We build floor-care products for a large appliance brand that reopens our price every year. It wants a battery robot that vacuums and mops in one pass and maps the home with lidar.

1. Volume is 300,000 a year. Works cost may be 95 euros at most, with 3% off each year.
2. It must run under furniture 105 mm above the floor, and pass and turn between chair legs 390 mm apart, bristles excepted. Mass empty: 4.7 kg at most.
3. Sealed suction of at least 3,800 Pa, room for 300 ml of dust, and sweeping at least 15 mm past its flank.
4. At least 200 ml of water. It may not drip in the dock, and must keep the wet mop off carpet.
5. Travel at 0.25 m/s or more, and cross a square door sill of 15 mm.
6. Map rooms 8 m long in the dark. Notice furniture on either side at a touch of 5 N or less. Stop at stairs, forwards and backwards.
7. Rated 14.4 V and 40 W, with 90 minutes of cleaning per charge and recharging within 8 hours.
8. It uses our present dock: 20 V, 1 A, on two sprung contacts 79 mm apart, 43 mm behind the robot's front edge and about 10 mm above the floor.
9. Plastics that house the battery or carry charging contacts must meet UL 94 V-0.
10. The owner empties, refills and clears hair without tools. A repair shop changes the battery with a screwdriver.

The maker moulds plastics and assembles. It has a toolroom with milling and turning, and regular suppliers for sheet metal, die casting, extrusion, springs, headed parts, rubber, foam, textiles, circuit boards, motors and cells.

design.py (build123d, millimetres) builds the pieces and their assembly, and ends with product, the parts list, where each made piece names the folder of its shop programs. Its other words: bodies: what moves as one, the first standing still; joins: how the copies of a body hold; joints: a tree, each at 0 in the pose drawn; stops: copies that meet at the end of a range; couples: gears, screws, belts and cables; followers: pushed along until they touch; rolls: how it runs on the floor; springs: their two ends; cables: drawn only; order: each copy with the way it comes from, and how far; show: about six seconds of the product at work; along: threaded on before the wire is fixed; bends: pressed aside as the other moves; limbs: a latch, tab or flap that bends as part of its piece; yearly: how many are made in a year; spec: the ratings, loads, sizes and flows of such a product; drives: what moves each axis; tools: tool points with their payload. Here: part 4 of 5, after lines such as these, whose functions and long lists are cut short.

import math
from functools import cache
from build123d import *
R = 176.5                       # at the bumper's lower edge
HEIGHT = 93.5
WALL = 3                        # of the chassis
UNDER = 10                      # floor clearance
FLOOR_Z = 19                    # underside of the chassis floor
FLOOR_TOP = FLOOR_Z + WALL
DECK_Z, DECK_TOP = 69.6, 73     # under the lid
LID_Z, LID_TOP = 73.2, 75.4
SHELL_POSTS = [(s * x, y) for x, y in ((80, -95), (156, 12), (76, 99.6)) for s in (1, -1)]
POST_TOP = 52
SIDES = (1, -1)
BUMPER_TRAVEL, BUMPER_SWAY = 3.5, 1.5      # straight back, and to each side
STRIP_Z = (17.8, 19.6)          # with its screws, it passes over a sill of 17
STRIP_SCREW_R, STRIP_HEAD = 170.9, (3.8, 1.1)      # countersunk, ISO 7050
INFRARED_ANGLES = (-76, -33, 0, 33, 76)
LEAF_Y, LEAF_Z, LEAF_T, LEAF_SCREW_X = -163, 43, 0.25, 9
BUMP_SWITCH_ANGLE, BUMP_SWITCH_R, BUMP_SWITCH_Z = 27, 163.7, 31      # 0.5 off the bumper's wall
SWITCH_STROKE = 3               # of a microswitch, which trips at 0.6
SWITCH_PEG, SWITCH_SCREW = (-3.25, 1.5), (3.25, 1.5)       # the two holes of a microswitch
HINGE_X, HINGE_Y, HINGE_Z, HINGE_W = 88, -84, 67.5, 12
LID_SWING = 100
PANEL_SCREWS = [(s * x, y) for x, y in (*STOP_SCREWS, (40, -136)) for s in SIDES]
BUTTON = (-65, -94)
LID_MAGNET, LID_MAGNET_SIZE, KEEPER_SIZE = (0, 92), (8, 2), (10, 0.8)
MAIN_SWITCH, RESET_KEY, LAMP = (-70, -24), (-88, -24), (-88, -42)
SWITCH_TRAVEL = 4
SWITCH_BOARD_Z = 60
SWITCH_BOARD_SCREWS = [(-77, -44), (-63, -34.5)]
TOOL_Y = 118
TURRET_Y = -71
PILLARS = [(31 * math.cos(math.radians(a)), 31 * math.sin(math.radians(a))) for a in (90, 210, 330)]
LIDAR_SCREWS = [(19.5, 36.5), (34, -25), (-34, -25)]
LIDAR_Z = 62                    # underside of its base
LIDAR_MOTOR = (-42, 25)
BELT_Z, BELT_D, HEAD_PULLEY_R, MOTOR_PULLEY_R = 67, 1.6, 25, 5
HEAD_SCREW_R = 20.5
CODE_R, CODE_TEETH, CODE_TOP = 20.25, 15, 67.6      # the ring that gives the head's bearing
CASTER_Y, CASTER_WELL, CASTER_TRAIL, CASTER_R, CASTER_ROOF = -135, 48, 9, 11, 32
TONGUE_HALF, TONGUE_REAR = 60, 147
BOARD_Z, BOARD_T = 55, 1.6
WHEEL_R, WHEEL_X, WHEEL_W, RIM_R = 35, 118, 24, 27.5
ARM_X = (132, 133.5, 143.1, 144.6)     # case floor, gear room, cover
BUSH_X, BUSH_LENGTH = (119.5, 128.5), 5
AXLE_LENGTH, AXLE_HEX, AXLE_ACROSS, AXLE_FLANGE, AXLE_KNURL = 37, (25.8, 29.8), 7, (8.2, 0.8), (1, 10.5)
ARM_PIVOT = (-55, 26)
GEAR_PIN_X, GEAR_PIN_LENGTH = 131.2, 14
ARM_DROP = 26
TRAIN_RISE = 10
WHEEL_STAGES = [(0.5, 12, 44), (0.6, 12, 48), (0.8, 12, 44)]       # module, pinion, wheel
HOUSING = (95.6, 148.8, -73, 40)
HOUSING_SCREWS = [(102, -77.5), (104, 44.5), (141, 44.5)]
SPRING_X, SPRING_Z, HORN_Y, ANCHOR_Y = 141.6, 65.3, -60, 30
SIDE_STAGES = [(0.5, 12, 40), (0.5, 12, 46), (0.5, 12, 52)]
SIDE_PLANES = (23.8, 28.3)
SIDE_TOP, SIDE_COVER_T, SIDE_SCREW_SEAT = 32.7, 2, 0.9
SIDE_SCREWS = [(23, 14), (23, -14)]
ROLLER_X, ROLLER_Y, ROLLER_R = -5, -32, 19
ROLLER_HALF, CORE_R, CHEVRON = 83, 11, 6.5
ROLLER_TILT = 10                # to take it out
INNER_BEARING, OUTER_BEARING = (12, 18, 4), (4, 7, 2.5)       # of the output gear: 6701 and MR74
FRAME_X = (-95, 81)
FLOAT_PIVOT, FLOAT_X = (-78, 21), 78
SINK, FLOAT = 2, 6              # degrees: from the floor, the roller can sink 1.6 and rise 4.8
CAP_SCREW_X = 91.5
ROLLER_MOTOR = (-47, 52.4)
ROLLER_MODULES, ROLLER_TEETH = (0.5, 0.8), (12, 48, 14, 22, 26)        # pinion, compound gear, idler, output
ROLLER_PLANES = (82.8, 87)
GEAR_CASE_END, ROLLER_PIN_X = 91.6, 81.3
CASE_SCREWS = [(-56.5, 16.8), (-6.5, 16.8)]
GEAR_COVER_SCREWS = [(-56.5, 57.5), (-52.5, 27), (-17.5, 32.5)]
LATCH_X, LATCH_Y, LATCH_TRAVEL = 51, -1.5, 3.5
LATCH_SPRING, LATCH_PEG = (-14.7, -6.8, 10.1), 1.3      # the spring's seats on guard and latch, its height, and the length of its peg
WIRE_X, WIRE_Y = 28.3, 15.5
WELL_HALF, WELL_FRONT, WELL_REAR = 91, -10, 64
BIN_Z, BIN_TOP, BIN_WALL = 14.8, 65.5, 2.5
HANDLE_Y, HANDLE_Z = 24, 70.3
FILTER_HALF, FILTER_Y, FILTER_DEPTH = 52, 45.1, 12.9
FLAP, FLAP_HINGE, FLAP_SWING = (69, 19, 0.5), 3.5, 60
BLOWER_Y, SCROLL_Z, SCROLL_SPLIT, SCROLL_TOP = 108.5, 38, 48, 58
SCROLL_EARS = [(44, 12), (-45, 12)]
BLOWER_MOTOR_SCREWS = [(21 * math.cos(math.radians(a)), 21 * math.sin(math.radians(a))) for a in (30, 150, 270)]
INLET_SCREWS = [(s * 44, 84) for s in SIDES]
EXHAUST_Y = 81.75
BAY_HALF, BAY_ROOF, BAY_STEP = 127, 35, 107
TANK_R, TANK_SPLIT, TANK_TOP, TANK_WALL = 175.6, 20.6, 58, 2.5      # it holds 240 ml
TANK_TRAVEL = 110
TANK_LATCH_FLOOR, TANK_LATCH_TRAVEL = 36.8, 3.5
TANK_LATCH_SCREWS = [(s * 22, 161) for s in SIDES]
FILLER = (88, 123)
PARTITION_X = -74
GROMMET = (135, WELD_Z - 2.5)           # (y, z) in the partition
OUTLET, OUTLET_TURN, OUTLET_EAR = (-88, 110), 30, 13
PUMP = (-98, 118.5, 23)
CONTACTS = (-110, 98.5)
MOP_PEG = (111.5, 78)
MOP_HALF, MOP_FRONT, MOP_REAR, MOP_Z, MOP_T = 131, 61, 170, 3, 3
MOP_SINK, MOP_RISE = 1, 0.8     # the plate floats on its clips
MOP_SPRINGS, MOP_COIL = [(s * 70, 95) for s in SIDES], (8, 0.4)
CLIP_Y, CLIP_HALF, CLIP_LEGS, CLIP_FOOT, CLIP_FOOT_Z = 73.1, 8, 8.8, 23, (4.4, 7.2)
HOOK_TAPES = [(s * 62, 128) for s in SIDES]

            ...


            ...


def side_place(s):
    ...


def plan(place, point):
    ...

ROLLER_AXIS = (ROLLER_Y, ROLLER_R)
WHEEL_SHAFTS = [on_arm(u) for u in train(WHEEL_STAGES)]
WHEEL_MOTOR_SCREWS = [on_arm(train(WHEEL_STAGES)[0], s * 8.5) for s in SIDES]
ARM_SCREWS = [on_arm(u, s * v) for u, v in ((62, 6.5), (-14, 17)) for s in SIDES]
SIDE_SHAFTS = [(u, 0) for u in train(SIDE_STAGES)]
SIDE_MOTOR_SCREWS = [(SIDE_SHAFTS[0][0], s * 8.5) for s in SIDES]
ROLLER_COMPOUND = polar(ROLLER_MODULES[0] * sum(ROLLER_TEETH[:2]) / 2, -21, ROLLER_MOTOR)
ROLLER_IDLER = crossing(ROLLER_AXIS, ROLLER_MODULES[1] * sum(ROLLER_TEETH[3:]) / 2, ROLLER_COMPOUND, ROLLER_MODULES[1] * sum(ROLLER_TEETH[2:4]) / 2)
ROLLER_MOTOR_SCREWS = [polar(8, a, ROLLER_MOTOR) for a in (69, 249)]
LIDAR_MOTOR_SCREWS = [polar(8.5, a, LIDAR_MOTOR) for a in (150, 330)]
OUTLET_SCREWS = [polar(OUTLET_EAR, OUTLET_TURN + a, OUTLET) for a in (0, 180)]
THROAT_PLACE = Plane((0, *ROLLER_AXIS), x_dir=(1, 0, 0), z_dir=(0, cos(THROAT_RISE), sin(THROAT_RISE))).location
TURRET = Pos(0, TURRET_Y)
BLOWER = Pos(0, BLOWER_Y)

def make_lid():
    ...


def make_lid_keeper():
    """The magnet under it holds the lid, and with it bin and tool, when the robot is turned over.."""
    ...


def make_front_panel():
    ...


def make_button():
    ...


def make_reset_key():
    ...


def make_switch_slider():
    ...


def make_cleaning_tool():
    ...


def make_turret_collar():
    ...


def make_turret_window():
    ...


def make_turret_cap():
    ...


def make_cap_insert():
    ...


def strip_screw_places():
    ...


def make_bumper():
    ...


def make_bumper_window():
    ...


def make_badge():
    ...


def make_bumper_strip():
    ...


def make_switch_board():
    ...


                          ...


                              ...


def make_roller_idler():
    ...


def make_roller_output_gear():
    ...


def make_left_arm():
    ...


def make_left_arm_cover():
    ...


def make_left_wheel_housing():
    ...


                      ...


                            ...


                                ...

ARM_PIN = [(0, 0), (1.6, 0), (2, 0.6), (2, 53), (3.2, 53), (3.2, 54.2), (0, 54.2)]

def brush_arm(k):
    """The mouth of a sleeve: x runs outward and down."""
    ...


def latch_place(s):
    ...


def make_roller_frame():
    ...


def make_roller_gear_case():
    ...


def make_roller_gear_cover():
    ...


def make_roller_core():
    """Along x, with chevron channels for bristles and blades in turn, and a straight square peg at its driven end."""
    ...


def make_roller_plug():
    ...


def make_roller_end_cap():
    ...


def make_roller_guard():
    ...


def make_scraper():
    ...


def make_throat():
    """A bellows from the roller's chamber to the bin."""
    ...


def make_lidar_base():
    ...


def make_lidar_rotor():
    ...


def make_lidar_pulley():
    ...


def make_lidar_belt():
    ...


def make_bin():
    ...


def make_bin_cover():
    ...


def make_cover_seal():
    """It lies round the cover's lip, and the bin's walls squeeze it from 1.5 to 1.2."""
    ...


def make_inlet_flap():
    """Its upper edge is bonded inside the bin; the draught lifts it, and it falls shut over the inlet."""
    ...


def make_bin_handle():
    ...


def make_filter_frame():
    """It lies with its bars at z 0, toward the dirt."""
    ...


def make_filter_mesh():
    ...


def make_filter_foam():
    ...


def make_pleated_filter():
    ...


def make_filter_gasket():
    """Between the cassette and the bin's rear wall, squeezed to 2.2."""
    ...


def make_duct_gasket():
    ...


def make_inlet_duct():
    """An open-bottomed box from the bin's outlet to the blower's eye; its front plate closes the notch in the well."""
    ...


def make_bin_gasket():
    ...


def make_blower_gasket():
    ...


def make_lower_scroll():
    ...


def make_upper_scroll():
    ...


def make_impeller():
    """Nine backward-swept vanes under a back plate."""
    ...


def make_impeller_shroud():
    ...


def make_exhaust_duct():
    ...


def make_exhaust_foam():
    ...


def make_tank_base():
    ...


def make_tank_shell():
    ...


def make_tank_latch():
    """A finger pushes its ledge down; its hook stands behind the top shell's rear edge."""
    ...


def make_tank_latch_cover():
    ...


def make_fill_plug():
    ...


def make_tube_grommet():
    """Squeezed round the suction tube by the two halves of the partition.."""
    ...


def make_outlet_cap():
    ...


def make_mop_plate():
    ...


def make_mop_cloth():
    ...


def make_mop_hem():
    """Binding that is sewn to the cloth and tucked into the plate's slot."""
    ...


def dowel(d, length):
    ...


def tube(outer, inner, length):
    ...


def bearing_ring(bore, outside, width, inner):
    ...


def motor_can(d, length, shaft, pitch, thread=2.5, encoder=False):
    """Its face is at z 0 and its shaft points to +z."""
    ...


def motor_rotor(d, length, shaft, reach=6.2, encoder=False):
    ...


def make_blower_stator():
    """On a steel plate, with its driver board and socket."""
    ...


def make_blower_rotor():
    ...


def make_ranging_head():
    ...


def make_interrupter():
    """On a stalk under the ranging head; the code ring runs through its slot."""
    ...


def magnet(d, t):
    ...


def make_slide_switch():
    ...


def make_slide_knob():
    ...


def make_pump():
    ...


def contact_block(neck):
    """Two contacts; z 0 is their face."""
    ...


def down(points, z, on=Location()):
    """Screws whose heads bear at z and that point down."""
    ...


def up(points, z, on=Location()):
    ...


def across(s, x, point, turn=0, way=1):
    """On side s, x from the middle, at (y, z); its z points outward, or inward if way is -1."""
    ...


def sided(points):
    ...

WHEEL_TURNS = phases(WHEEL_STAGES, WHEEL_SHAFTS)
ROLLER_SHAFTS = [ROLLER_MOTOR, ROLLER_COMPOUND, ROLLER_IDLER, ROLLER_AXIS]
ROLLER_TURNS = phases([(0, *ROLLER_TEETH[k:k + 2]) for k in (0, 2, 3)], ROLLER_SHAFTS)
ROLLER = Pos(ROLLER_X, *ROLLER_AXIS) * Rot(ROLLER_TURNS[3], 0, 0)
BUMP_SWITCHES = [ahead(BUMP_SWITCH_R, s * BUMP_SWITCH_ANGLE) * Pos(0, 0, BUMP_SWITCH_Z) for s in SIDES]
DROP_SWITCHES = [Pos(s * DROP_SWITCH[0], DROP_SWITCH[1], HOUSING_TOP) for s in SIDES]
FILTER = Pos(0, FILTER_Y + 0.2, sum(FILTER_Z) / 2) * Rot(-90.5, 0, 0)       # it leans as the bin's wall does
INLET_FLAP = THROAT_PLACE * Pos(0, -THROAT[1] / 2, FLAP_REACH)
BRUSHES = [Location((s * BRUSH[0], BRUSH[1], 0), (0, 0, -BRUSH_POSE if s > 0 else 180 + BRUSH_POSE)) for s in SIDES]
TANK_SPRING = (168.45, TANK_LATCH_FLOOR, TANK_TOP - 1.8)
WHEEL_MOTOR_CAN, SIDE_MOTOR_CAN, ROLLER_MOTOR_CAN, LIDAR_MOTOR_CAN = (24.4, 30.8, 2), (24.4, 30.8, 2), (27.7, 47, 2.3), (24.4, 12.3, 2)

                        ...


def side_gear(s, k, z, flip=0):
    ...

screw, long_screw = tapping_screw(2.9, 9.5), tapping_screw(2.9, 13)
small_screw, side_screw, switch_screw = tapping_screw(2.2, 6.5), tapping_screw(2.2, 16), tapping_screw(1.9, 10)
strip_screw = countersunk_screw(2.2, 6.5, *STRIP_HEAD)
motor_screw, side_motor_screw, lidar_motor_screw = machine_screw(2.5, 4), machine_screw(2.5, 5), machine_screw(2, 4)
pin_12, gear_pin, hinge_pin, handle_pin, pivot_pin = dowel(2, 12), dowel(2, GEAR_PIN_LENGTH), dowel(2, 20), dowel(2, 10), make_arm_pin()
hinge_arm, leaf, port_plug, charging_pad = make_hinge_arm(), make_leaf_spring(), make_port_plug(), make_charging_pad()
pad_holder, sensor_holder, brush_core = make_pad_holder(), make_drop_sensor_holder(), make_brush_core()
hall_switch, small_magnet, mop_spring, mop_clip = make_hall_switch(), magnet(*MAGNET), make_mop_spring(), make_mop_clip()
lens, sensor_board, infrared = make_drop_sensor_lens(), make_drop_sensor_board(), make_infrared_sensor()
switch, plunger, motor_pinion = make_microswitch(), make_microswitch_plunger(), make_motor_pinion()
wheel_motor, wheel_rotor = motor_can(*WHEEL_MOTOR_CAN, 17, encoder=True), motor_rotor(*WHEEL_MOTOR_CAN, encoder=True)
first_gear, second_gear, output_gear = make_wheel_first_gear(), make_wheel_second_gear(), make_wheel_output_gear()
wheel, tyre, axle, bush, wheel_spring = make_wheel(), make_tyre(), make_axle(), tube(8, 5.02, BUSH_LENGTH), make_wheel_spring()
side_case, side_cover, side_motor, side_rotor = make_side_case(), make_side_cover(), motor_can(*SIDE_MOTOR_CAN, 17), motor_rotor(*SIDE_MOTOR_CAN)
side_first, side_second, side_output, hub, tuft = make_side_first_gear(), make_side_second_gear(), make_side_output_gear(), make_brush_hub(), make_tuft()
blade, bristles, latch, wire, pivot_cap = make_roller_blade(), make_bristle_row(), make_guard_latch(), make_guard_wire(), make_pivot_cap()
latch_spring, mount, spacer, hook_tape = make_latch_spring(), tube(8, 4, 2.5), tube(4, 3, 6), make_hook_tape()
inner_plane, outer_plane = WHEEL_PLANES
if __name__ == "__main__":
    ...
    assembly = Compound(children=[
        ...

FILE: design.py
        *[at * screw for at in up(SHELL_POSTS, POST_TOP - WALL)],  # Shell screw
        Location() * make_lid(),  # Lid-1
        Pos(*LID_MAGNET, DECK_TOP + 0.1) * make_lid_keeper(),  # Lid keeper-1
        Pos(*LID_MAGNET, DECK_TOP - LID_MAGNET_SIZE[1]) * magnet(*LID_MAGNET_SIZE),  # Lid magnet-1
        *[Pos(s * HINGE_X, HINGE_Y, HINGE_Z) * hinge_arm for s in SIDES],  # Hinge arm
        *[across(s, HINGE_X - 10, (HINGE_Y, HINGE_Z)) * hinge_pin for s in SIDES],  # Hinge pin
        Location() * make_front_panel(),  # Front panel-1
        *[at * small_screw for at in up(PANEL_SCREWS, 65.5)],  # Panel screw
        Pos(*BUTTON) * make_button(),  # Button-1
        Pos(0, 0, SWITCH_BOARD_Z) * make_switch_board(),  # Switch board-1
        *[at * small_screw for at in up(SWITCH_BOARD_SCREWS, SWITCH_BOARD_Z)],  # Switch board screw
        Pos(*MAIN_SWITCH, SWITCH_BOARD_Z + BOARD_T) * make_slide_switch(),  # Main switch-1
        Pos(MAIN_SWITCH[0] - SWITCH_TRAVEL / 2, MAIN_SWITCH[1], SWITCH_BOARD_Z + BOARD_T) * make_slide_knob(),  # Main switch knob-1
        Pos(MAIN_SWITCH[0] - SWITCH_TRAVEL / 2, MAIN_SWITCH[1]) * make_switch_slider(),  # Switch slider-1
        Pos(*RESET_KEY) * make_reset_key(),  # Reset key-1
        Pos(0, TOOL_Y, 69.5) * make_cleaning_tool(),  # Cleaning tool-1
        TURRET * make_turret_collar(),  # Turret collar-1
        TURRET * make_turret_window(),  # Turret window-1
        TURRET * make_turret_cap(),  # Turret cap-1
        TURRET * Pos(0, 0, HEIGHT - 0.5) * make_cap_insert(),  # Cap insert-1
        *[at * small_screw for at in up(PILLARS, 74, TURRET)],  # Turret screw
        TURRET * make_lidar_base(),  # Lidar base-1
        *[at * screw for at in up(LIDAR_SCREWS, LIDAR_Z, TURRET)],  # Lidar screw
        TURRET * Pos(0, 0, 65) * tube(24, 20, 7),  # Lidar bearing inner-1
        TURRET * Pos(0, 0, 65) * tube(32, 24.1, 7),  # Lidar bearing outer-1
        TURRET * Pos(0, 0, 68.4) * tube(16, 5, 3.6),  # Lidar coil-1
        TURRET * make_lidar_rotor(),  # Lidar rotor-1
        TURRET * Pos(0, CODE_R) * make_interrupter(),  # Angle sensor-1
        TURRET * Pos(0, 0, 73.6) * make_ranging_head(),  # Ranging head-1
        *[at * small_screw for at in down(sided([(HEAD_SCREW_R, 0)]), 75.2, TURRET)],  # Head screw
        TURRET * Pos(*LIDAR_MOTOR, LIDAR_Z) * Rot(0, 0, 150) * motor_can(*LIDAR_MOTOR_CAN, 17, 2),  # Lidar motor-1
        TURRET * Pos(*LIDAR_MOTOR, LIDAR_Z) * motor_rotor(*LIDAR_MOTOR_CAN, 6.5),  # Lidar motor rotor-1
        *[at * lidar_motor_screw for at in down(LIDAR_MOTOR_SCREWS, LIDAR_Z + 1.8, TURRET)],  # Lidar motor screw
        TURRET * Pos(*LIDAR_MOTOR, BELT_Z) * make_lidar_pulley(),  # Lidar pulley-1
        TURRET * Pos(0, 0, BELT_Z) * make_lidar_belt(),  # Lidar belt-1
        Location() * make_bumper(),  # Bumper-1
        Location() * make_bumper_window(),  # Bumper window-1
        Location() * make_badge(),  # Badge-1
        Location() * make_bumper_strip(),  # Bumper strip-1
        *[at * strip_screw for at in up(strip_screw_places(), STRIP_Z[0])],  # Strip screw
        *[Rot(0, 0, a) * infrared for a in INFRARED_ANGLES],  # Infrared sensor
        *[Plane((s * LEAF_SCREW_X, LEAF_Y, LEAF_Z), x_dir=(s, 0, 0), z_dir=(0, -1, 0)).location * leaf for s in SIDES],  # Leaf spring
        *[Pos(s * LEAF_SCREW_X, LEAF_Y - LEAF_T, LEAF_Z) * Rot(90, 0, 0) * small_screw for s in SIDES],  # Leaf screw
        *[at * switch for at in BUMP_SWITCHES + DROP_SWITCHES],  # Microswitch
        *[at * plunger for at in BUMP_SWITCHES + DROP_SWITCHES],  # Switch plunger
        *[at * Pos(s * SWITCH_SCREW[0], SWITCH_SCREW[1], 5.8) * switch_screw for at, s in zip(BUMP_SWITCHES + DROP_SWITCHES, 2 * SIDES)],  # Switch screw
        Location() * make_left_wheel_housing(),  # Left wheel housing-1
        Location() * make_right_wheel_housing(),  # Right wheel housing-1
        *[at * screw for at in down(sided(HOUSING_SCREWS), FLOOR_TOP + 3)],  # Housing screw
        Location() * make_left_arm(),  # Left arm-1
        Location() * make_right_arm(),  # Right arm-1
        Location() * make_left_arm_cover(),  # Left arm cover-1
        Location() * make_right_arm_cover(),  # Right arm cover-1
        *[across(s, ARM_X[3], c) * small_screw for s in SIDES for c in ARM_SCREWS],  # Arm screw
        *[across(s, HOUSING[1] - ARM_PIN[3][1], ARM_PIVOT) * pivot_pin for s in SIDES],  # Arm pin
        *[Pos(s * SPRING_X, HORN_Y, SPRING_Z) * Rot(-90, 0, 0) * wheel_spring for s in SIDES],  # Wheel spring
        *[across(s, ARM_X[0], WHEEL_SHAFTS[0], 90 - TRAIN_RISE) * wheel_motor for s in SIDES],  # Wheel motor
        *[across(s, ARM_X[0], WHEEL_SHAFTS[0]) * wheel_rotor for s in SIDES],  # Wheel motor rotor
        *[across(s, ARM_X[1], c) * motor_screw for s in SIDES for c in WHEEL_MOTOR_SCREWS],  # Wheel motor screw
        *[across(s, inner_plane, WHEEL_SHAFTS[0], WHEEL_TURNS[0]) * motor_pinion for s in SIDES],  # Wheel pinion
        *[across(s, GEAR_PIN_X, c) * gear_pin for s in SIDES for c in WHEEL_SHAFTS[1:3]],  # Wheel gear pin
        *[across(s, inner_plane, WHEEL_SHAFTS[1], WHEEL_TURNS[1]) * first_gear for s in SIDES],  # Wheel first gear
        *[across(s, inner_plane + 9, WHEEL_SHAFTS[2], WHEEL_TURNS[2], -1) * second_gear for s in SIDES],  # Wheel second gear
        *[across(s, inner_plane, WHEEL_SHAFTS[3], WHEEL_TURNS[3]) * output_gear for s in SIDES],  # Wheel output gear
        *[across(s, inner_plane - AXLE_HEX[0], WHEEL_SHAFTS[3], WHEEL_TURNS[3]) * axle for s in SIDES],  # Axle
        *[across(s, x, WHEEL_SHAFTS[3]) * bush for s in SIDES for x in BUSH_X],  # Axle bush
        *[across(s, WHEEL_X - WHEEL_W / 2, WHEEL_SHAFTS[3]) * wheel for s in SIDES],  # Wheel
        *[across(s, WHEEL_X - WHEEL_W / 2, WHEEL_SHAFTS[3]) * tyre for s in SIDES],  # Tyre
        *[side_place(s) * side_case for s in SIDES],  # Side case
        *[side_place(s) * Pos(0, 0, SIDE_TOP) * side_cover for s in SIDES],  # Side cover
        *[at * side_screw for s in SIDES for at in down(SIDE_SCREWS, SIDE_TOP + SIDE_SCREW_SEAT, side_place(s))],  # Side screw
        *[side_place(s) * Pos(*SIDE_SHAFTS[0], SIDE_TOP + SIDE_COVER_T) * Rot(180, 0, 90) * side_motor for s in SIDES],  # Side motor
        *[side_gear(s, 0, SIDE_TOP + SIDE_COVER_T, 180) * side_rotor for s in SIDES],  # Side motor rotor
        *[at * side_motor_screw for s in SIDES for at in up(SIDE_MOTOR_SCREWS, SIDE_TOP, side_place(s))],  # Side motor screw
        *[side_gear(s, 0, SIDE_PLANES[1]) * motor_pinion for s in SIDES],  # Side pinion
        *[at * pin_12 for s in SIDES for at in down(SIDE_SHAFTS[1:3], FLOOR_TOP, side_place(s))],  # Side gear pin
        *[side_gear(s, 1, SIDE_TOP - 0.3, 180) * side_first for s in SIDES],  # Side first gear
        *[side_gear(s, 2, SIDE_PLANES[0]) * side_second for s in SIDES],  # Side second gear
        *[at * side_output for at in BRUSHES],  # Side output gear
        *[at * brush_core for at in BRUSHES],  # Brush core
        *[at * hub for at in BRUSHES],  # Brush hub
        *[at * brush_arm(k) * tuft for at in BRUSHES for k in range(3)],  # Tuft
        Location() * make_roller_frame(),  # Roller frame-1
        *[Location((s * CAP_SCREW_X, FLOAT_PIVOT[0], FLOOR_Z), (0, 0, 90 - 90 * s)) * pivot_cap for s in SIDES],  # Pivot cap
        *[at * screw for at in up(sided([(CAP_SCREW_X, FLOAT_PIVOT[0])]), FLOOR_Z - 2.5)],  # Pivot screw
        THROAT_PLACE * make_throat(),  # Throat-1
        Location() * make_roller_gear_case(),  # Roller gear case-1
        *[across(1, FRAME_X[1] + 1.5, c) * small_screw for c in CASE_SCREWS],  # Gear case screw
        Location() * make_roller_gear_cover(),  # Roller gear cover-1
        *[across(1, GEAR_CASE_END + 1.5, c) * small_screw for c in GEAR_COVER_SCREWS],  # Gear cover screw
        across(1, FRAME_X[1], ROLLER_MOTOR, 69) * motor_can(*ROLLER_MOTOR_CAN, 16),  # Roller motor-1
        across(1, FRAME_X[1], ROLLER_MOTOR) * motor_rotor(*ROLLER_MOTOR_CAN),  # Roller motor rotor-1
        *[across(1, FRAME_X[1] + 1.5, c) * motor_screw for c in ROLLER_MOTOR_SCREWS],  # Roller motor screw
        across(1, ROLLER_PLANES[0] - 0.2, ROLLER_MOTOR, ROLLER_TURNS[0]) * make_roller_pinion(),  # Roller pinion-1
        *[across(1, ROLLER_PIN_X, c) * pin_12 for c in ROLLER_SHAFTS[1:3]],  # Roller gear pin
        across(1, ROLLER_PLANES[0], ROLLER_COMPOUND, ROLLER_TURNS[1]) * make_roller_first_gear(),  # Roller first gear-1
        across(1, ROLLER_PLANES[1], ROLLER_IDLER, ROLLER_TURNS[2]) * make_roller_idler(),  # Roller idler-1
        across(1, ROLLER_PLANES[1], ROLLER_AXIS, ROLLER_TURNS[3]) * make_roller_output_gear(),  # Roller output gear-1
        across(1, FRAME_X[1] + 1.5, ROLLER_AXIS) * bearing_ring(*INNER_BEARING, inner=True),  # Hub bearing inner-1
        across(1, FRAME_X[1] + 1.5, ROLLER_AXIS) * bearing_ring(*INNER_BEARING, inner=False),  # Hub bearing outer-1
        across(1, GEAR_CASE_END, ROLLER_AXIS) * bearing_ring(*OUTER_BEARING, inner=True),  # Cover bearing inner-1
        across(1, GEAR_CASE_END, ROLLER_AXIS) * bearing_ring(*OUTER_BEARING, inner=False),  # Cover bearing outer-1
        ROLLER * make_roller_core(),  # Roller core-1
        *[ROLLER * Rot(a, 0, 0) * bristles for a in (0, 180)],  # Bristle row
        *[ROLLER * Rot(a, 0, 0) * blade for a in (90, 270)],  # Roller blade
        across(1, ROLLER_X - ROLLER_HALF, ROLLER_AXIS) * make_roller_plug(),  # Roller plug-1
        across(1, ROLLER_X - ROLLER_HALF - 3.5, ROLLER_AXIS) * dowel(3, 10),  # Roller pin-1
        across(1, ROLLER_X - ROLLER_HALF - 3.5, ROLLER_AXIS) * tube(4.3, 3, 3),  # Roller bearing inner-1
        across(1, ROLLER_X - ROLLER_HALF - 3.5, ROLLER_AXIS) * tube(7, 4.4, 3),  # Roller bearing outer-1
        Location() * make_roller_end_cap(),  # Roller end cap-1
        Location() * make_roller_guard(),  # Roller guard-1
        *[latch_place(s) * latch for s in SIDES],  # Guard latch
        *[latch_place(s) * Pos(LATCH_SPRING[0], 0, LATCH_SPRING[2]) * Rot(0, 90, 0) * latch_spring for s in SIDES],  # Latch spring
        *[Pos(ROLLER_X + s * WIRE_X, ROLLER_Y, 2.2) * wire for s in SIDES],  # Guard wire
        Pos(ROLLER_X, ROLLER_Y + 19.1) * Rot(90, 0, 0) * make_scraper(),  # Scraper-1
        Location() * make_bin(),  # Bin-1
        INLET_FLAP * make_inlet_flap(),  # Inlet flap-1
        Location() * make_bin_cover(),  # Bin cover-1
        Location() * make_cover_seal(),  # Cover seal-1
        Pos(0, HANDLE_Y, HANDLE_Z) * make_bin_handle(),  # Bin handle-1
        *[across(s, 77, (HANDLE_Y, HANDLE_Z)) * handle_pin for s in SIDES],  # Handle pin
        FILTER * make_filter_frame(),  # Filter frame-1
        FILTER * Pos(0, 0, 1.4) * make_filter_mesh(),  # Filter mesh-1
        FILTER * Pos(0, 0, 1.9) * make_filter_foam(),  # Filter foam-1
        FILTER * Pos(0, 0, 4.9) * make_pleated_filter(),  # Pleated filter-1
        FILTER * Pos(0, 0, FILTER_DEPTH) * make_filter_gasket(),  # Filter gasket-1
        Location() * make_inlet_duct(),  # Inlet duct-1
        Pos(0, 0, UNDER + WALL - 0.5) * make_duct_gasket(),  # Duct gasket-1
        *[at * screw for at in down(INLET_SCREWS, 23)],  # Duct screw
        Pos(0, WELL_REAR + 0.12, 25.5) * Rot(89.5, 0, 0) * make_bin_gasket(),  # Bin gasket-1
        BLOWER * Pos(0, 0, SCROLL_Z - 2) * make_blower_gasket(),  # Blower gasket-1

        BLOWER * make_lower_scroll(),  # Lower scroll-1
        BLOWER * make_upper_scroll(),  # Upper scroll-1
        *[at * mount for z in (SCROLL_Z - 2, SCROLL_Z + 1.5) for at in down(SCROLL_EARS, z, BLOWER)],  # Blower mount
        *[at * spacer for at in down(SCROLL_EARS, SCROLL_Z - 2, BLOWER)],  # Blower spacer
        *[at * long_screw for at in down(SCROLL_EARS, SCROLL_Z + 4, BLOWER)],  # Blower screw
        BLOWER * Pos(0, 0, SCROLL_TOP) * make_blower_stator(),  # Blower stator-1
        BLOWER * Pos(0, 0, SCROLL_TOP) * make_blower_rotor(),  # Blower rotor-1
        *[at * small_screw for at in down(BLOWER_MOTOR_SCREWS, SCROLL_TOP + 1, BLOWER)],  # Blower motor screw
        BLOWER * make_impeller(),  # Impeller-1
        BLOWER * make_impeller_shroud(),  # Impeller shroud-1
        Location() * make_exhaust_duct(),  # Exhaust duct-1
        across(1, BAY_HALF + WALL + 0.5, (EXHAUST_Y, SCROLL_SPLIT)) * make_exhaust_foam(),  # Exhaust foam-1
        Location() * make_tank_base(),  # Tank base-1
        Location() * make_tank_shell(),  # Tank shell-1
        Location() * make_tank_latch(),  # Tank latch-1
        Pos(0, *TANK_SPRING[:2]) * make_tank_spring(),  # Tank spring-1
        Pos(0, 0, TANK_TOP) * make_tank_latch_cover(),  # Tank latch cover-1
        *[at * small_screw for at in down(TANK_LATCH_SCREWS, TANK_TOP + 1.6)],  # Tank screw
        Pos(*FILLER, TANK_TOP) * make_fill_plug(),  # Fill plug-1
        across(1, PARTITION_X, GROMMET) * make_tube_grommet(),  # Tube grommet-1
        Pos(*PUMP) * make_pump(),  # Pump-1
        *[at * small_screw for at in down([(-18, 0), (18, 0)], 1.6, Pos(*PUMP))],  # Pump screw
        Pos(*CONTACTS, BAY_ROOF) * Rot(180, 0, 0) * contact_block(TANK_WALL + 0.3),  # Tank contacts-1
        Pos(*OUTLET, UNDER + 0.5) * Rot(0, 0, OUTLET_TURN) * make_outlet_cap(),  # Outlet cap-1
        *[at * small_screw for at in up(OUTLET_SCREWS, UNDER - 1.1)],  # Outlet screw
        Location() * make_mop_plate(),  # Mop plate-1
        *[Pos(s * MOP_PEG[0], CLIP_Y) * mop_clip for s in SIDES],  # Mop clip
        *[Pos(*at, MOP_Z + MOP_T) * mop_spring for at in MOP_SPRINGS],  # Mop spring
        *[Pos(*at, MOP_Z) * hook_tape for at in HOOK_TAPES],  # Hook tape
        Location() * make_mop_cloth(),  # Mop cloth-1
        Location() * make_mop_hem(),  # Mop hem-1
    ])


# ================================================================ product

WHITE, BLACK, GREY, GEAR = "#f2f3f6 plastic", "#1e1e20 plastic", "#8d9096 plastic", "#ece9df plastic"
SMOKED, TINTED, YELLOW = "#55565c plastic", "#8b8fc4 plastic", "#f0a818 plastic"
HANDS = ("left", "right")
X, Y, Z = [1, 0, 0], [0, 1, 0], [0, 0, 1]
ABOVE, BELOW, LEFT, RIGHT, BEHIND, BEFORE = Z, [0, 0, -1], X, [-1, 0, 0], Y, [0, -1, 0]


def made(material, finish, *names, folder=None, **more):
    return {n: {"folder": folder or n.lower().replace(" ", "_"), "material": material, "finish": finish, **more} for n in names}


def bought(what, *names, **more):
    return {n: {"bought": what, **more} for n in names}


def motor(what, name, grams, pitch, thread=2.5):
    taps = [{"male": False, "d": thread, "pitch": 0.45 if thread > 2 else 0.4, "from": [s * pitch / 2, 0, 0], "to": [s * pitch / 2, 0, -3.4]} for s in SIDES]
    return {**bought(what, name, finish="zinc steel", material="steel", grams=round(0.7 * grams), threads=taps),
            **bought(what, name + " rotor", finish="steel", material="steel", grams=round(0.3 * grams))}


def copies(name, count, side=0):
    """The copies of a piece; of the right side if side is 1."""
    return [f"{name}-{side * count + k + 1}" for k in range(count)]


def each(k, *names):
    return [f"{name}-{k + 1}" for name in names]


def put(what, way=ABOVE, travel=30, **more):
    return {"put": [what] if isinstance(what, str) else what, "from": way, "travel": travel, **more}


def group(name, *steps):
    return {"group": name, "steps": [{"put": [steps[0]] if isinstance(steps[0], str) else steps[0]}, *steps[1:]]}


def hinge(name, on, at, axis, **more):
    return {"name": name, "type": "hinge", "on": on, "moves": name, "at": list(at), "axis": list(axis), **more}


def slide(name, on, at, axis, travel, **more):
    return {"name": name, "type": "slide", "on": on, "moves": name, "at": list(at), "axis": list(axis), "range": [0, travel], **more}


def stop(joint, at, *between):
    return {"joint": joint, "at": at, "between": list(between)}


def geared(joints, gears, teeth):
    """Couples from the output back to the motor; teeth: (wheel, pinion) for each mesh."""
    return [{"follows": joints[k + 1], "drive": joints[k], "ratio": -w / p, "between": [gears[k + 1], gears[k]]} for k, (w, p) in enumerate(teeth)]


pieces = {
    **made("PC-ABS", WHITE, "Top shell", "Lid", "Hinge arm", "Front panel", "Button", "Turret collar", "Turret cap", "Bumper"),
    **made("PC-ABS V0", BLACK, "Chassis", "Bottom cover", "Pad holder"),
    **made("ABS", BLACK, "Drop sensor holder"),
    **made("PC-ABS", BLACK, "Port plug", "Bumper strip", "Roller guard", "Lidar base", "Lidar rotor"),
    **made("PA6-GF30", BLACK, "Left wheel housing", "Right wheel housing", "Left arm", "Right arm", "Left arm cover", "Right arm cover", "Wheel", "Side case", "Side cover",
           "Roller frame", "Roller gear case", "Roller gear cover"),
    **made("PC-ABS", GREY, "Mop plate"),
    **made("ABS", GREY, "Cleaning tool", "Reset key", "Bin handle", "Filter frame", "Roller end cap", "Tank latch cover", "Outlet cap"),
    **made("PC-ABS", YELLOW, "Roller core", "Roller plug"),
    **made("ABS", "#c8281e plastic", "Switch slider"),
    **made("PC", "#141416 plastic", "Bumper window", "Turret window"),
    **made("PC", "#77787c plastic", "Drop sensor lens"),
    **made("PC", "#b4b8c2 plastic", "Badge"),
    **made("PC", SMOKED, "Bin", "Bin cover"),
    **made("PC", TINTED, "Tank base", "Tank shell"),
    **made("PBT-GF30", BLACK, "Lower scroll", "Upper scroll", "Impeller", "Impeller shroud", "Inlet duct", "Exhaust duct"),
    **made("acetal (POM)", GEAR, "Wheel pinion", "Side pinion", folder="motor_pinion"),
    **made("acetal (POM)", GEAR, "Wheel second gear", "Side second gear", "Roller pinion", "Roller idler", "Lidar pulley"),
    **made("PA6", GEAR, "Wheel first gear", "Wheel output gear", "Side first gear", "Side output gear", "Roller first gear", "Roller output gear"),
    **made("acetal (POM)", BLACK, "Caster fork", "Caster wheel", "Pivot cap", "Tank latch", "Brush core", "Mop clip"),
    **made("acetal (POM)", GREY, "Guard latch"),
    **made("TPE", "#18181a rubber", "Brush hub"),
    **made("rubber NR", "#202022 rubber", "Tyre", "Roller blade", "Scraper"),
    **made("rubber EPDM", "#202022 rubber", "Cover seal", "Inlet flap"),
    **made("silicone", "#3a3a3c rubber", "Throat", "Sensor sleeve", "Tube grommet"),
    **made("silicone", "#2a55d8 rubber", "Fill plug"),
    **made("foam", "#2c2c2e foam", "Battery pad", "Bin gasket", "Blower gasket", "Filter gasket", "Duct gasket", "Exhaust foam", "Filter foam"),
    **made("fabric", "white fabric", "Filter mesh"),
    **made("fabric", "#7cc4ee fabric", "Mop cloth"),
    **made("aluminium 5052-H32", "#b9bcc8 aluminium", "Cap insert"),
    **made("brass C260", "nickel", "Charging pad", set=True),
    **made("steel DC01", "zinc steel", "Lid keeper"),
    **made("stainless spring steel 301", "stainless steel", "Leaf spring", flexible=True),
    **made("stainless steel 304", "stainless steel", "Guard wire", "Latch spring", "Tank spring", "Mop spring"),
    **made("spring steel", "steel", "Wheel spring"),
    **made("cold-heading steel C10C", "nickel", "Axle", "Caster stem", "Arm pin"),
    **made("FR4", "green", "Main board", "Switch board", "Drop sensor board"),
    **bought("TAPPING 2.9x9.5", "Cover screw", finish="blackened steel"),
    **bought("TAPPING 2.9x9.5", "Shell screw", "Lidar screw", "Housing screw", "Pivot screw", "Duct screw"),
    **bought("TAPPING 2.9x13", "Blower screw"),
    **bought("countersunk tapping screw ISO 7050 ST2.2 x 6.5", "Strip screw", finish="blackened steel", material="steel", grams=0.16,
             threads=[{"male": True, "d": 2.2, "pitch": -0.8, "from": [0, 0, -STRIP_HEAD[1]], "to": [0, 0, -6.5]}]),
    **bought("TAPPING 2.2x6.5", "Board screw", "Panel screw", "Switch board screw", "Turret screw", "Head screw", "Leaf screw", "Arm screw", "Gear case screw",
             "Gear cover screw", "Blower motor screw", "Pad screw"),
    **bought("TAPPING 2.2x6.5", "Tank screw", "Pump screw", "Outlet screw", finish="stainless steel", material="stainless steel 304"),
    **bought("TAPPING 2.2x16", "Side screw"),
    **bought("TAPPING 1.9x10", "Switch screw"),
    # The motors' screws come with a locking patch, which is not drawn
    **bought("ISO7045 M2.5x4", "Wheel motor screw", "Roller motor screw"), **bought("ISO7045 M2.5x5", "Side motor screw"),
    **bought("ISO7045 M2x4", "Lidar motor screw"),
    **bought("ISO2338 2x12", "Side gear pin", "Roller gear pin"), **bought("ISO2338 2x14", "Wheel gear pin"),
    **bought("ISO2338 2x20", "Hinge pin"), **bought("ISO2338 3x10", "Roller pin"), **bought("ISO2338 2.5x26", "Caster pin"),
    # The grooves of these pins and the knurls of the motors' shafts bite into the plastic; they are drawn plain
    **bought("grooved pin ISO 8741 2 x 10", "Handle pin", finish="steel", material="steel", grams=0.25),
    **bought("BEARING 6804", "Lidar bearing inner", "Lidar bearing outer"), **bought("BEARING 683", "Roller bearing inner", "Roller bearing outer"),
    **bought("sealed ball bearing 6701-2RS 12 x 18 x 4", "Hub bearing inner", "Hub bearing outer", finish="steel", material="steel", grams=1.5),
    **bought("shielded ball bearing MR74-ZZ 4 x 7 x 2.5", "Cover bearing inner", "Cover bearing outer", finish="steel", material="steel", grams=0.2),
    **bought("sintered bronze bush 5 x 8 x 5", "Axle bush", finish="bronze", material="sintered bronze", grams=1),
    **motor("DC motor 370, 12 V 4 W, knurled shaft, with Hall encoder", "Wheel motor", 58, 17),
    **motor("DC motor 370, 12 V 1.5 W, knurled shaft", "Side motor", 51, 17),
    **motor("DC motor 395, 14.4 V 12 W, knurled shaft", "Roller motor", 100, 16),
    **motor("DC motor 300, 5 V 0.4 W, knurled shaft", "Lidar motor", 22, 17, 2),
    **bought("brushless blower motor 14.4 V 28 W, knurled shaft, with driver", "Blower stator", finish="zinc steel", material="steel", grams=42),
    **bought("brushless blower motor 14.4 V 28 W, knurled shaft, with driver", "Blower rotor", finish="steel", material="steel", grams=16),
    **bought("time-of-flight ranging head, 10 m, 5 V 1 W, inductively fed, with angle input", "Ranging head", finish=BLACK, material="PC", grams=32),
    **bought("photo-interrupter 3.3 V with 2 mm slot", "Angle sensor", finish=BLACK, grams=0.2),
    **bought("Hall switch 3.3 V on a lead", "Hall switch", finish=BLACK, grams=0.4),
    **bought("neodymium magnet 6 x 1.5", "Magnet", finish="nickel", material="steel", grams=0.3),
    **bought("neodymium magnet 8 x 2", "Lid magnet", finish="nickel", material="steel", grams=0.75),
    **bought("power coil with optical data link, 5 V", "Lidar coil", finish="copper", material="copper", grams=4),
    **bought("round rubber belt 1.6 x 185, stretched to 200", "Lidar belt", finish="black rubber", material="rubber NBR", grams=0.5),
    **bought("lithium-ion battery 4S2P 14.4 V 5200 mAh 10 A, with protection board, thermistor and socket", "Battery", finish="#2f62b8 plastic", grams=410),
    **bought("diaphragm pump 5 V 0.5 W with check valve", "Pump", finish=GREY, grams=16),
    **bought("speaker 8 ohm 1 W with adhesive gasket", "Speaker", finish=BLACK, grams=4),
    **bought("ultrasonic carpet sensor 300 kHz", "Carpet sensor", finish="aluminium", grams=2),
    **bought("infrared obstacle and dock sensor 3.3 V", "Infrared sensor", finish=BLACK, grams=1.5),
    # The pump's current passes two sprung pins, which are drawn pushed flush
    **bought("two-pole spring contact block 1 A", "Bay contacts", finish=BLACK, grams=1),
    **bought("two-pole contact pad block 1 A", "Tank contacts", finish=BLACK, grams=1),
    **bought("microswitch 30 V 0.1 A", "Microswitch", finish=BLACK, grams=0.5), **bought("microswitch 30 V 0.1 A", "Switch plunger", finish=BLACK, grams=0.04),
    **bought("tactile switch 6 x 6 x 7.3 with square plunger", "Key switch", "Key plunger", finish=BLACK, grams=0.2),
    **bought("slide switch 30 V 5 A with detent", "Main switch", "Main switch knob", finish=BLACK, grams=0.8),
    **bought("nylon bristle tuft", "Tuft", finish="#4a4a4c plastic", material="PA6", grams=0.3, flexible=True),
    **bought("nylon bristle strip", "Bristle row", finish=BLACK, material="PA6", grams=2),
    **bought("pleated filter E11 in a foam rim", "Pleated filter", finish="white paper", material="felt", grams=9),
    **bought("rubber washer 4 x 8 x 2.5", "Blower mount", finish="black rubber", material="rubber NBR", grams=0.1),
    **bought("spacer sleeve 3 x 4 x 6", "Blower spacer", finish="brass", material="brass", grams=0.3),
    **bought("hook-and-loop tape 16 x 40", "Hook tape", finish="grey fabric", material="fabric", grams=0.3),
    **bought("woven binding tape", "Mop hem", finish="#3aa5e0 fabric", material="fabric", grams=2),
}

bodies = {
    "frame": ["Chassis-1"],
    "bumper": ["Bumper-1", "Bumper window-1", "Badge-1", "Bumper strip-1", *copies("Strip screw", 8), *copies("Infrared sensor", 5)],
    "lid": ["Lid-1", "Lid keeper-1", *copies("Hinge arm", 2)],
    "button": ["Button-1", "Key plunger-1"],
    "reset key": ["Reset key-1", "Key plunger-2"],
    "main switch": ["Main switch knob-1", "Switch slider-1"],
    "caster": ["Caster fork-1", "Caster stem-1", "Caster pin-1"],
    "caster wheel": ["Caster wheel-1"],
    "lidar": ["Lidar rotor-1", "Lidar bearing outer-1", "Angle sensor-1", "Ranging head-1", *copies("Head screw", 2)],
    "lidar motor": ["Lidar motor rotor-1", "Lidar pulley-1"],
    "blower": ["Blower rotor-1", "Impeller-1", "Impeller shroud-1"],
    "roller float": [*each(0, "Roller frame", "Roller gear case", "Roller gear cover", "Roller motor", "Roller end cap", "Roller bearing outer", "Roller guard", "Scraper"),
                     *each(0, "Hub bearing outer", "Cover bearing outer"),
                     *copies("Gear case screw", 2), *copies("Gear cover screw", 3), *copies("Roller motor screw", 2), *copies("Roller gear pin", 2), *copies("Guard wire", 2),
                     *copies("Latch spring", 2)],
    "roller": [*each(0, "Roller core", "Roller plug", "Roller pin", "Roller bearing inner", "Roller output gear", "Hub bearing inner", "Cover bearing inner"),
               *copies("Bristle row", 2), *copies("Roller blade", 2)],
    "roller idler": ["Roller idler-1"], "roller gear": ["Roller first gear-1"], "roller motor": ["Roller motor rotor-1", "Roller pinion-1"],
    "bin": [*each(0, "Bin", "Inlet flap", "Magnet", "Bin cover", "Cover seal", "Filter frame", "Filter mesh", "Filter foam", "Pleated filter", "Filter gasket"), *copies("Handle pin", 2)],
    "bin handle": ["Bin handle-1"],
    "tank": [*each(0, "Tank base", "Tank shell", "Tank spring", "Tank latch cover", "Fill plug", "Tube grommet", "Pump", "Tank contacts", "Outlet cap"),
             *copies("Tank screw", 2), *copies("Pump screw", 2), *copies("Outlet screw", 2), *copies("Mop clip", 2)],
    "mop": ["Mop plate-1", "Mop cloth-1", "Mop hem-1", "Magnet-2", *copies("Hook tape", 2), *copies("Mop spring", 2)],
    "tank latch": ["Tank latch-1"],
}

joints = [
    slide("bumper", "frame", (0, -R, LEAF_Z), Y, BUMPER_TRAVEL),       # a blow on a flank moves it aslant in the V of its slots, and trips that side's switch alone
    hinge("lid", "frame", (0, HINGE_Y, HINGE_Z), X, range=[0, LID_SWING], holds_by="hand"),
    slide("button", "frame", (*BUTTON, LID_TOP), BELOW, 0.5, holds_by=["Key switch-1", "Key plunger-1"]),
    slide("reset key", "frame", (*RESET_KEY, DECK_TOP), BELOW, 0.5, holds_by=["Key switch-2", "Key plunger-2"]),
    slide("main switch", "frame", (*MAIN_SWITCH, DECK_Z), X, SWITCH_TRAVEL, holds_by=["Main switch-1", "Main switch knob-1"]),
    hinge("caster", "frame", (0, CASTER_Y, CASTER_ROOF), Z),
    hinge("caster wheel", "caster", (0, CASTER_Y + CASTER_TRAIL, CASTER_R), X),
    hinge("lidar", "frame", (0, TURRET_Y, BELT_Z), Z),
    hinge("lidar motor", "frame", (*plan(TURRET, LIDAR_MOTOR), BELT_Z), Z),
    hinge("blower", "frame", (0, BLOWER_Y, SCROLL_SPLIT), Z),
    hinge("roller float", "frame", (0, *FLOAT_PIVOT), X, range=[-SINK, FLOAT], holds_by="load", lifted=True),      # its weight lies on the brush
    *[hinge(name, "roller float", (ROLLER_PLANES[1], *at), X) for name, at in zip(("roller", "roller idler", "roller gear", "roller motor"), ROLLER_SHAFTS[::-1])],
    slide("bin", "frame", (0, HANDLE_Y, BIN_TOP), Z, 65, comes_out=True, holds_by="hand", after={"lid": LID_SWING}),
    hinge("bin handle", "bin", (0, HANDLE_Y, HANDLE_Z), RIGHT, range=[0, 180], holds_by="hand", after={"lid": LID_SWING}),
    slide("tank", "frame", (0, TONGUE_REAR, FLOOR_Z), Y, TANK_TRAVEL, comes_out=True, after={"tank latch": TANK_LATCH_TRAVEL}),
    slide("tank latch", "tank", (0, *TANK_SPRING[:2]), BELOW, TANK_LATCH_TRAVEL),
    slide("mop", "tank", (0, MOP_PEG[1], UNDER), Z, MOP_RISE, range=[-MOP_SINK, MOP_RISE], holds_by="load", lifted=True),       # springs and weight lay it on the floor with 4 N
]

limbs = [{"name": "inlet flap", "of": "Inlet flap-1", "box": [[-FLAP[0], 0, -1], [FLAP[0], FLAP[1], 2]], "at": list(INLET_FLAP.position), "axis": X, "range": [0, FLAP_SWING]}]

stops = [stop("bumper", 0, "Bumper strip-1", "Chassis-1"), stop("bumper", BUMPER_TRAVEL, "Bumper-1", "Chassis-1"),
         stop("lid", 0, "Lid-1", "Top shell-1"), stop("lid", LID_SWING, "Hinge arm-1", "Front panel-1"),
         stop("mop", -MOP_SINK, "Mop plate-1", "Mop clip-1"), stop("mop", MOP_RISE, "Mop plate-1", "Tank base-1"),
         stop("roller float", -SINK, "Roller frame-1", "Bottom cover-1"), stop("roller float", FLOAT, "Roller frame-1", "Chassis-1"),
         stop("tank latch", 0, "Tank latch-1", "Tank latch cover-1"), stop("tank latch", TANK_LATCH_TRAVEL, "Tank latch-1", "Tank shell-1")]

couples = [{"follows": "lidar motor", "drive": "lidar", "between": ["Lidar pulley-1", "Lidar rotor-1"], "belt": "Lidar belt-1"},
           *geared(["roller", "roller idler", "roller gear", "roller motor"], each(0, "Roller output gear", "Roller idler", "Roller first gear", "Roller pinion"),
                   [(ROLLER_TEETH[k + 1], ROLLER_TEETH[k]) for k in (3, 2, 0)])]

springs = [{"copy": "Tank spring-1", "from": ["tank", [0, *TANK_SPRING[:2]]], "to": ["tank latch", [0, TANK_SPRING[0], TANK_SPRING[2]]]},
           *[{"copy": c, "from": ["mop", [*at, MOP_Z + MOP_T]], "to": ["tank", [*at, UNDER + 0.5]]} for c, at in zip(copies("Mop spring", 2), MOP_SPRINGS)]]

drives = [{"joint": "roller", "by": ["Roller motor-1", "Roller motor rotor-1"], "rated": 0.07, "peak": 0.3, "speed": 7200},
          {"joint": "lidar", "by": ["Lidar motor-1", "Lidar motor rotor-1"], "rated": 0.002, "peak": 0.006, "speed": 1800},
          {"joint": "blower", "by": ["Blower stator-1", "Blower rotor-1"], "rated": 0.0085, "peak": 0.02, "speed": 147000}]     # 74 m/s at the tips, for 4300 Pa

followers = []

joins = [
    *[[a, b, "press"] for a, b in (
        ("Carpet sensor-1", "Sensor sleeve-1"), ("Sensor sleeve-1", "Chassis-1"), ("Caster stem-1", "Caster fork-1"),
        ("Hub bearing outer-1", "Roller gear case-1"), ("Hub bearing inner-1", "Roller output gear-1"), ("Cover bearing outer-1", "Roller gear cover-1"),
        ("Button-1", "Key plunger-1"), ("Reset key-1", "Key plunger-2"), ("Switch slider-1", "Main switch knob-1"),
        ("Lidar pulley-1", "Lidar motor rotor-1"), ("Throat-1", "Chassis-1"),
        ("Roller pinion-1", "Roller motor rotor-1"), ("Roller pin-1", "Roller plug-1"), ("Roller bearing inner-1", "Roller pin-1"),
        ("Roller bearing outer-1", "Roller end cap-1"), ("Pleated filter-1", "Filter frame-1"),
        ("Impeller-1", "Blower rotor-1"), ("Fill plug-1", "Tank shell-1"))],
    *[[a, b, "glue"] for a, b in (
        ("Battery pad-1", "Bottom cover-1"), ("Speaker-1", "Chassis-1"), ("Cap insert-1", "Turret cap-1"), ("Bumper window-1", "Bumper-1"), ("Badge-1", "Bumper-1"),
        ("Bin gasket-1", "Inlet duct-1"), ("Blower gasket-1", "Inlet duct-1"), ("Duct gasket-1", "Inlet duct-1"), ("Exhaust foam-1", "Exhaust duct-1"),
        ("Filter gasket-1", "Pleated filter-1"), ("Lidar bearing inner-1", "Lidar base-1"), ("Lidar bearing outer-1", "Lidar rotor-1"), ("Lidar coil-1", "Lidar base-1"),
        ("Scraper-1", "Roller guard-1"), ("Bay contacts-1", "Chassis-1"), ("Tank contacts-1", "Tank shell-1"),
        ("Angle sensor-1", "Lidar rotor-1"), ("Lid keeper-1", "Lid-1"), ("Lid magnet-1", "Top shell-1"), ("Magnet-1", "Bin-1"), ("Magnet-2", "Mop plate-1"),
        ("Hall switch-1", "Chassis-1"), ("Hall switch-2", "Chassis-1"), ("Inlet flap-1", "Bin-1"), ("Cover seal-1", "Bin cover-1"))],
    *[[a, b, "weld"] for a, b in (("Upper scroll-1", "Lower scroll-1"), ("Impeller shroud-1", "Impeller-1"), ("Tank shell-1", "Tank base-1"), ("Roller plug-1", "Roller core-1"))],
    *[[c, f"Drop sensor holder-{k + 1}", "glue"] for k in range(6) for c in each(k, "Drop sensor board") + copies("Drop sensor lens", 2, k)],
    *[[c, "Chassis-1", "press"] for c in copies("Drop sensor holder", 6)],
    *[[c, "Bumper-1", "glue"] for c in copies("Infrared sensor", 5)],
    ["Key switch-1", "Main board-1", "solder"], ["Key switch-2", "Switch board-1", "solder"], ["Main switch-1", "Switch board-1", "solder"],
    ["Cleaning tool-1", "Top shell-1", "rests"],
    ["Roller guard-1", "Roller frame-1", "snap"],      # its front is hooked in and its latches hold the rear
    ["Caster pin-1", "Caster fork-1", "snap"], ["Bin cover-1", "Bin-1", "snap"], ["Mop hem-1", "Mop cloth-1", "sew"],
    *[[c, mate, "snap"] for mate in ("Tank base-1", "Mop plate-1") for c in copies("Mop clip", 2)],
]

modules = []
for k, (hand, s) in enumerate(zip(HANDS, SIDES)):
    arm, cover, housing = (f"{hand.title()} {n}-1" for n in ("arm", "arm cover", "wheel housing"))
    wheel_joints = [f"{hand} {n}" for n in ("wheel", "wheel gear 2", "wheel gear 1", "wheel motor")]
    side_joints = [f"{hand} {n}" for n in ("brush", "brush gear 2", "brush gear 1", "brush motor")]
    wheel_gears, side_gears = (each(k, *(f"{drive} {n}" for n in ("output gear", "second gear", "first gear", "pinion"))) for drive in ("Wheel", "Side"))
    outward, inward, n = [s, 0, 0], [-s, 0, 0], k + 1
    bump_way = [-s * sin(BUMP_SWITCH_ANGLE), cos(BUMP_SWITCH_ANGLE), 0]
    bodies.update({
        f"{hand} arm": [arm, cover, f"Wheel motor-{n}", *copies("Axle bush", 2, k), *copies("Arm screw", 4, k), *copies("Wheel motor screw", 2, k), *copies("Wheel gear pin", 2, k)],
        wheel_joints[0]: [wheel_gears[0], *each(k, "Axle", "Wheel", "Tyre")], wheel_joints[1]: [wheel_gears[1]], wheel_joints[2]: [wheel_gears[2]],
        wheel_joints[3]: [wheel_gears[3], f"Wheel motor rotor-{n}"],
        side_joints[0]: [side_gears[0], *each(k, "Brush core", "Brush hub"), *copies("Tuft", 3, k)], side_joints[1]: [side_gears[1]], side_joints[2]: [side_gears[2]],
        side_joints[3]: [side_gears[3], f"Side motor rotor-{n}"],
        f"{hand} bump switch": [f"Switch plunger-{n}"], f"{hand} drop switch": [f"Switch plunger-{n + 2}"], f"{hand} latch": [f"Guard latch-{n}"]})
    joints += [hinge(f"{hand} arm", "frame", (s * WHEEL_X, *ARM_PIVOT), RIGHT, range=[0, ARM_DROP], holds_by="load", lifted=True, after={f"{hand} brush": 49}),
               *[hinge(name, f"{hand} arm", (s * (ARM_X[1] if at != WHEEL_SHAFTS[-1] else WHEEL_X), *at), X) for name, at in zip(wheel_joints, WHEEL_SHAFTS[::-1])],
               *[hinge(name, "frame", (*plan(side_place(s), at), SIDE_PLANES[1]), [0, 0, -s]) for name, at in zip(side_joints, SIDE_SHAFTS[::-1])],
               slide(f"{hand} bump switch", "frame", BUMP_SWITCHES[k].position, bump_way, SWITCH_STROKE),
               slide(f"{hand} drop switch", "frame", DROP_SWITCHES[k].position, Y, SWITCH_STROKE),
               slide(f"{hand} latch", "roller float", (*plan(latch_place(s), (0, 0)), LATCH_SPRING[2]), inward, LATCH_TRAVEL)]
    stops += [stop(f"{hand} arm", 0, arm, housing), stop(f"{hand} arm", ARM_DROP, arm, housing),
              stop(f"{hand} latch", 0, f"Guard latch-{n}", "Roller guard-1"), stop(f"{hand} latch", LATCH_TRAVEL, f"Guard latch-{n}", "Roller frame-1")]
    couples += geared(wheel_joints, wheel_gears, [(w, p) for _, p, w in WHEEL_STAGES[::-1]]) + geared(side_joints, side_gears, [(w, p) for _, p, w in SIDE_STAGES[::-1]])
    followers += [{"joint": f"{hand} bump switch", "between": [f"Switch plunger-{n}", "Bumper-1"], "toward": -1},
                  {"joint": f"{hand} drop switch", "between": [f"Switch plunger-{n + 2}", arm], "toward": -1}]
    springs += [{"copy": f"Wheel spring-{n}", "from": [f"{hand} arm", [s * SPRING_X, HORN_Y, SPRING_Z]], "to": ["frame", [s * SPRING_X, ANCHOR_Y, SPRING_Z]]},
                {"copy": f"Latch spring-{n}", "from": ["roller float", [*plan(latch_place(s), (LATCH_SPRING[0], 0)), LATCH_SPRING[2]]],
                 "to": [f"{hand} latch", [*plan(latch_place(s), (LATCH_SPRING[1], 0)), LATCH_SPRING[2]]]}]
    drives += [{"joint": f"{hand} wheel", "by": each(k, "Wheel motor", "Wheel motor rotor"), "rated": 0.15, "peak": 0.6, "speed": 490},
               {"joint": f"{hand} brush", "by": each(k, "Side motor", "Side motor rotor"), "rated": 0.04, "peak": 0.2, "speed": 900}]
    joins += [[a, b, "press"] for a, b in (
        each(k, "Wheel pinion", "Wheel motor rotor"), each(k, "Side pinion", "Side motor rotor"), each(k, "Wheel", "Axle"), each(k, "Tyre", "Wheel"),
        (f"Arm pin-{n}", housing), (f"Mop spring-{n}", "Mop plate-1"), (f"Port plug-{n}", "Chassis-1"), (f"Roller gear pin-{n}", "Roller gear case-1"),
        (f"Handle pin-{n}", "Bin cover-1"), *[(c, arm) for c in copies("Wheel gear pin", 2, k) + copies("Axle bush", 2, k)], *[(c, f"Side case-{n}") for c in copies("Side gear pin", 2, k)])]
    joins += [[*each(k, "Brush hub", "Brush core"), "overmould"], [*each(k, "Brush core", "Side output gear"), "snap"], [*each(k, "Charging pad", "Pad holder"), "stake"]]
    joins += [[f"Hook tape-{n}", "Mop cloth-1", "sew"]]      # its hooks cling to the cloth, which peels off
    joins += [[f"Hook tape-{n}", "Mop plate-1", "glue"], [f"Hinge arm-{n}", "Lid-1", "weld"], [f"Bristle row-{n}", "Roller core-1", "glue"], [f"Roller blade-{n}", "Roller core-1", "glue"],
              [f"Guard wire-{n}", "Roller guard-1", "glue"], *[[c, f"Brush hub-{n}", "glue"] for c in copies("Tuft", 3, k)]]
    modules += [
        group(f"{hand} wheel", f"Wheel-{n}", put(f"Tyre-{n}", inward)),
        group(f"{hand} arm", arm, *map(put, copies("Axle bush", 2, k), (inward, outward)), put(copies("Wheel gear pin", 2, k), outward), put(each(k, "Wheel motor", "Wheel motor rotor"), inward),
              put(copies("Wheel motor screw", 2, k), outward), put(wheel_gears[3], outward), put(f"Axle-{n}", outward, 45), put(wheel_gears[0], outward),
              put(wheel_gears[2], outward), put(wheel_gears[1], outward), put(cover, outward), put(copies("Arm screw", 4, k), outward), put(f"@{hand} wheel", inward)),
        group(f"{hand} wheel module", housing, put(f"@{hand} arm", BELOW, 60), put(f"Arm pin-{n}", outward, 60), put(f"Wheel spring-{n}"),
              put([f"Microswitch-{n + 2}", f"Switch plunger-{n + 2}"]), put(f"Switch screw-{n + 2}")),
        group(f"{hand} side cover", f"Side cover-{n}", put(each(k, "Side motor", "Side motor rotor")), put(copies("Side motor screw", 2, k), BELOW), put(side_gears[3], BELOW)),
        group(f"{hand} side drive", f"Side case-{n}", put(copies("Side gear pin", 2, k)), put(side_gears[1]), put(side_gears[2]), put(side_gears[0], ABOVE, 40),
              put(f"@{hand} side cover")),
        group(f"{hand} pad", f"Pad holder-{n}", put(f"Charging pad-{n}", BELOW)),
        group(f"{hand} brush", f"Brush core-{n}", put(f"Brush hub-{n}"), *[put(c, list(Plane(BRUSHES[k] * brush_arm(j)).x_dir), 10) for j, c in enumerate(copies("Tuft", 3, k))]),
    ]

order = [
    *modules,
    *[group(f"drop sensor {k + 1}", f"Drop sensor holder-{k + 1}", put(copies("Drop sensor lens", 2, k)), put(f"Drop sensor board-{k + 1}")) for k in range(6)],
    group("caster wheel", "Caster wheel-1", put("Caster pin-1", LEFT, 40)),
    group("caster", "Caster fork-1", put("@caster wheel", BELOW)),
    group("roller", "Roller core-1", *[put(c, list(Plane(ROLLER * Rot(a, 0, 0)).z_dir)) for c, a in zip(copies("Bristle row", 2) + copies("Roller blade", 2), (0, 180, 90, 270))],
          put("Roller plug-1", RIGHT), put("Roller pin-1", RIGHT), put(each(0, "Roller bearing inner", "Roller bearing outer"), RIGHT), put("Roller end cap-1", RIGHT)),
    group("gear cover", "Roller gear cover-1", put(each(0, "Cover bearing inner", "Cover bearing outer"), RIGHT)),
    group("roller drive", "Roller gear case-1", put(each(0, "Hub bearing inner", "Hub bearing outer"), LEFT), put(copies("Roller gear pin", 2), LEFT),
          put(each(0, "Roller motor", "Roller motor rotor"), RIGHT),
          put(copies("Roller motor screw", 2), LEFT), *[put(c, LEFT) for c in each(0, "Roller pinion", "Roller first gear", "Roller idler", "Roller output gear")],
          put("@gear cover", LEFT), put(copies("Gear cover screw", 3), LEFT)),
    group("roller frame", "Roller frame-1", put("@roller drive", LEFT, 60), put(copies("Gear case screw", 2), LEFT),
          {"put": ["@roller"], "turn": {"at": [ROLLER_PLANES[1] - 5.5, *ROLLER_AXIS], "axis": BEFORE, "angle": ROLLER_TILT},
           "path": [[-6 * cos(ROLLER_TILT), 0, -6 * sin(ROLLER_TILT)], [0, 0, -45]]}),
    group("roller module", "Roller guard-1", put(copies("Guard wire", 2), BELOW), put("Scraper-1", BELOW),
          *[{"put": [f"Guard latch-{k + 1}"], "path": [[-s * 6.4, 0, 0], [0, 0, -20]]} for k, s in enumerate(SIDES)], put(copies("Latch spring", 2)),
          put("@roller frame", aside={f"Guard latch-{k + 1}": [-s * (LATCH_TRAVEL - 0.2), 0, 0] for k, s in enumerate(SIDES)})),
    group("impeller", "Impeller-1", put("Impeller shroud-1", BELOW)),
    group("blower", "Upper scroll-1", put(each(0, "Blower stator", "Blower rotor")), put(copies("Blower motor screw", 3)), put("@impeller", BELOW), put("Lower scroll-1", BELOW),
          put("Exhaust duct-1", LEFT), put("Exhaust foam-1", LEFT)),
    group("inlet", "Inlet duct-1", put("Bin gasket-1", BEFORE), put("Blower gasket-1"), put("Duct gasket-1", BELOW)),
    group("main board", "Main board-1", put(each(0, "Key switch", "Key plunger")), put("Button-1")),
    group("switch board", "Switch board-1", put(each(0, "Main switch", "Main switch knob")), put("Switch slider-1"),
          put(each(1, "Key switch", "Key plunger")), put("Reset key-1")),
    group("lidar", "Lidar base-1", put("Lidar coil-1"), put(each(0, "Lidar motor", "Lidar motor rotor"), BELOW), put(copies("Lidar motor screw", 2)), put("Lidar pulley-1"),
          put(each(0, "Lidar bearing inner", "Lidar bearing outer")), put("Lidar rotor-1"), {"put": ["Lidar belt-1"], "in_place": "wound"}, put("Angle sensor-1"),
          put("Ranging head-1"), put(copies("Head screw", 2))),
    group("turret", "Turret collar-1", put("Turret window-1"), put("Turret cap-1"), put(copies("Turret screw", 3), BELOW), put("Cap insert-1")),
    group("lid", "Lid-1", put("Lid keeper-1", BELOW), put(copies("Hinge arm", 2), BELOW), put("Hinge pin-1", LEFT), put("Hinge pin-2", RIGHT)),
    group("top", "Top shell-1", put("@turret"), put("@lidar", BELOW, 70), put(copies("Lidar screw", 3), BELOW), put("@switch board", BELOW, 60),
          put(copies("Switch board screw", 2), BELOW), put("Lid magnet-1"), put("Cleaning tool-1"), put("@lid"), put("Front panel-1"), put(copies("Panel screw", 6), BELOW)),
    group("bumper", "Bumper-1", put("Bumper window-1", BEFORE), put("Badge-1"),
          *[put(c, [-sin(a), cos(a), 0], 15) for c, a in zip(copies("Infrared sensor", 5), INFRARED_ANGLES)]),
    group("bottom cover", "Bottom cover-1", put("Battery pad-1")),
    group("carpet sensor", "Sensor sleeve-1", put("Carpet sensor-1", BELOW)),
    group("bin cover", "Bin cover-1", put("Cover seal-1", BELOW)),
    group("filter", "Filter frame-1", *[put(c, BEHIND) for c in each(0, "Filter mesh", "Filter foam", "Pleated filter", "Filter gasket")]),
    group("bin", "Bin-1", put("Magnet-1", BEHIND), put("Inlet flap-1"), put("@filter", ABOVE, 60), put("@bin cover"),
          put("Bin handle-1"), put("Handle pin-1", LEFT), put("Handle pin-2", RIGHT)),
    group("tank shell", "Tank shell-1", put("Tank contacts-1", BELOW), put("Tank spring-1"), put("Tank latch-1"), put("Tank latch cover-1"), put(copies("Tank screw", 2)),
          put("Fill plug-1")),
    group("tank", "Tank base-1", put("Pump-1"), put(copies("Pump screw", 2)), put("Outlet cap-1", BELOW), put(copies("Outlet screw", 2), BELOW), put("Tube grommet-1"),
          put("@tank shell")),
    group("mop", "Mop plate-1", put("Magnet-2"), put(copies("Mop spring", 2)), put(copies("Mop clip", 2), BELOW), put(copies("Hook tape", 2), BELOW), put("Mop cloth-1", BELOW),
          put("Mop hem-1", BEFORE)),
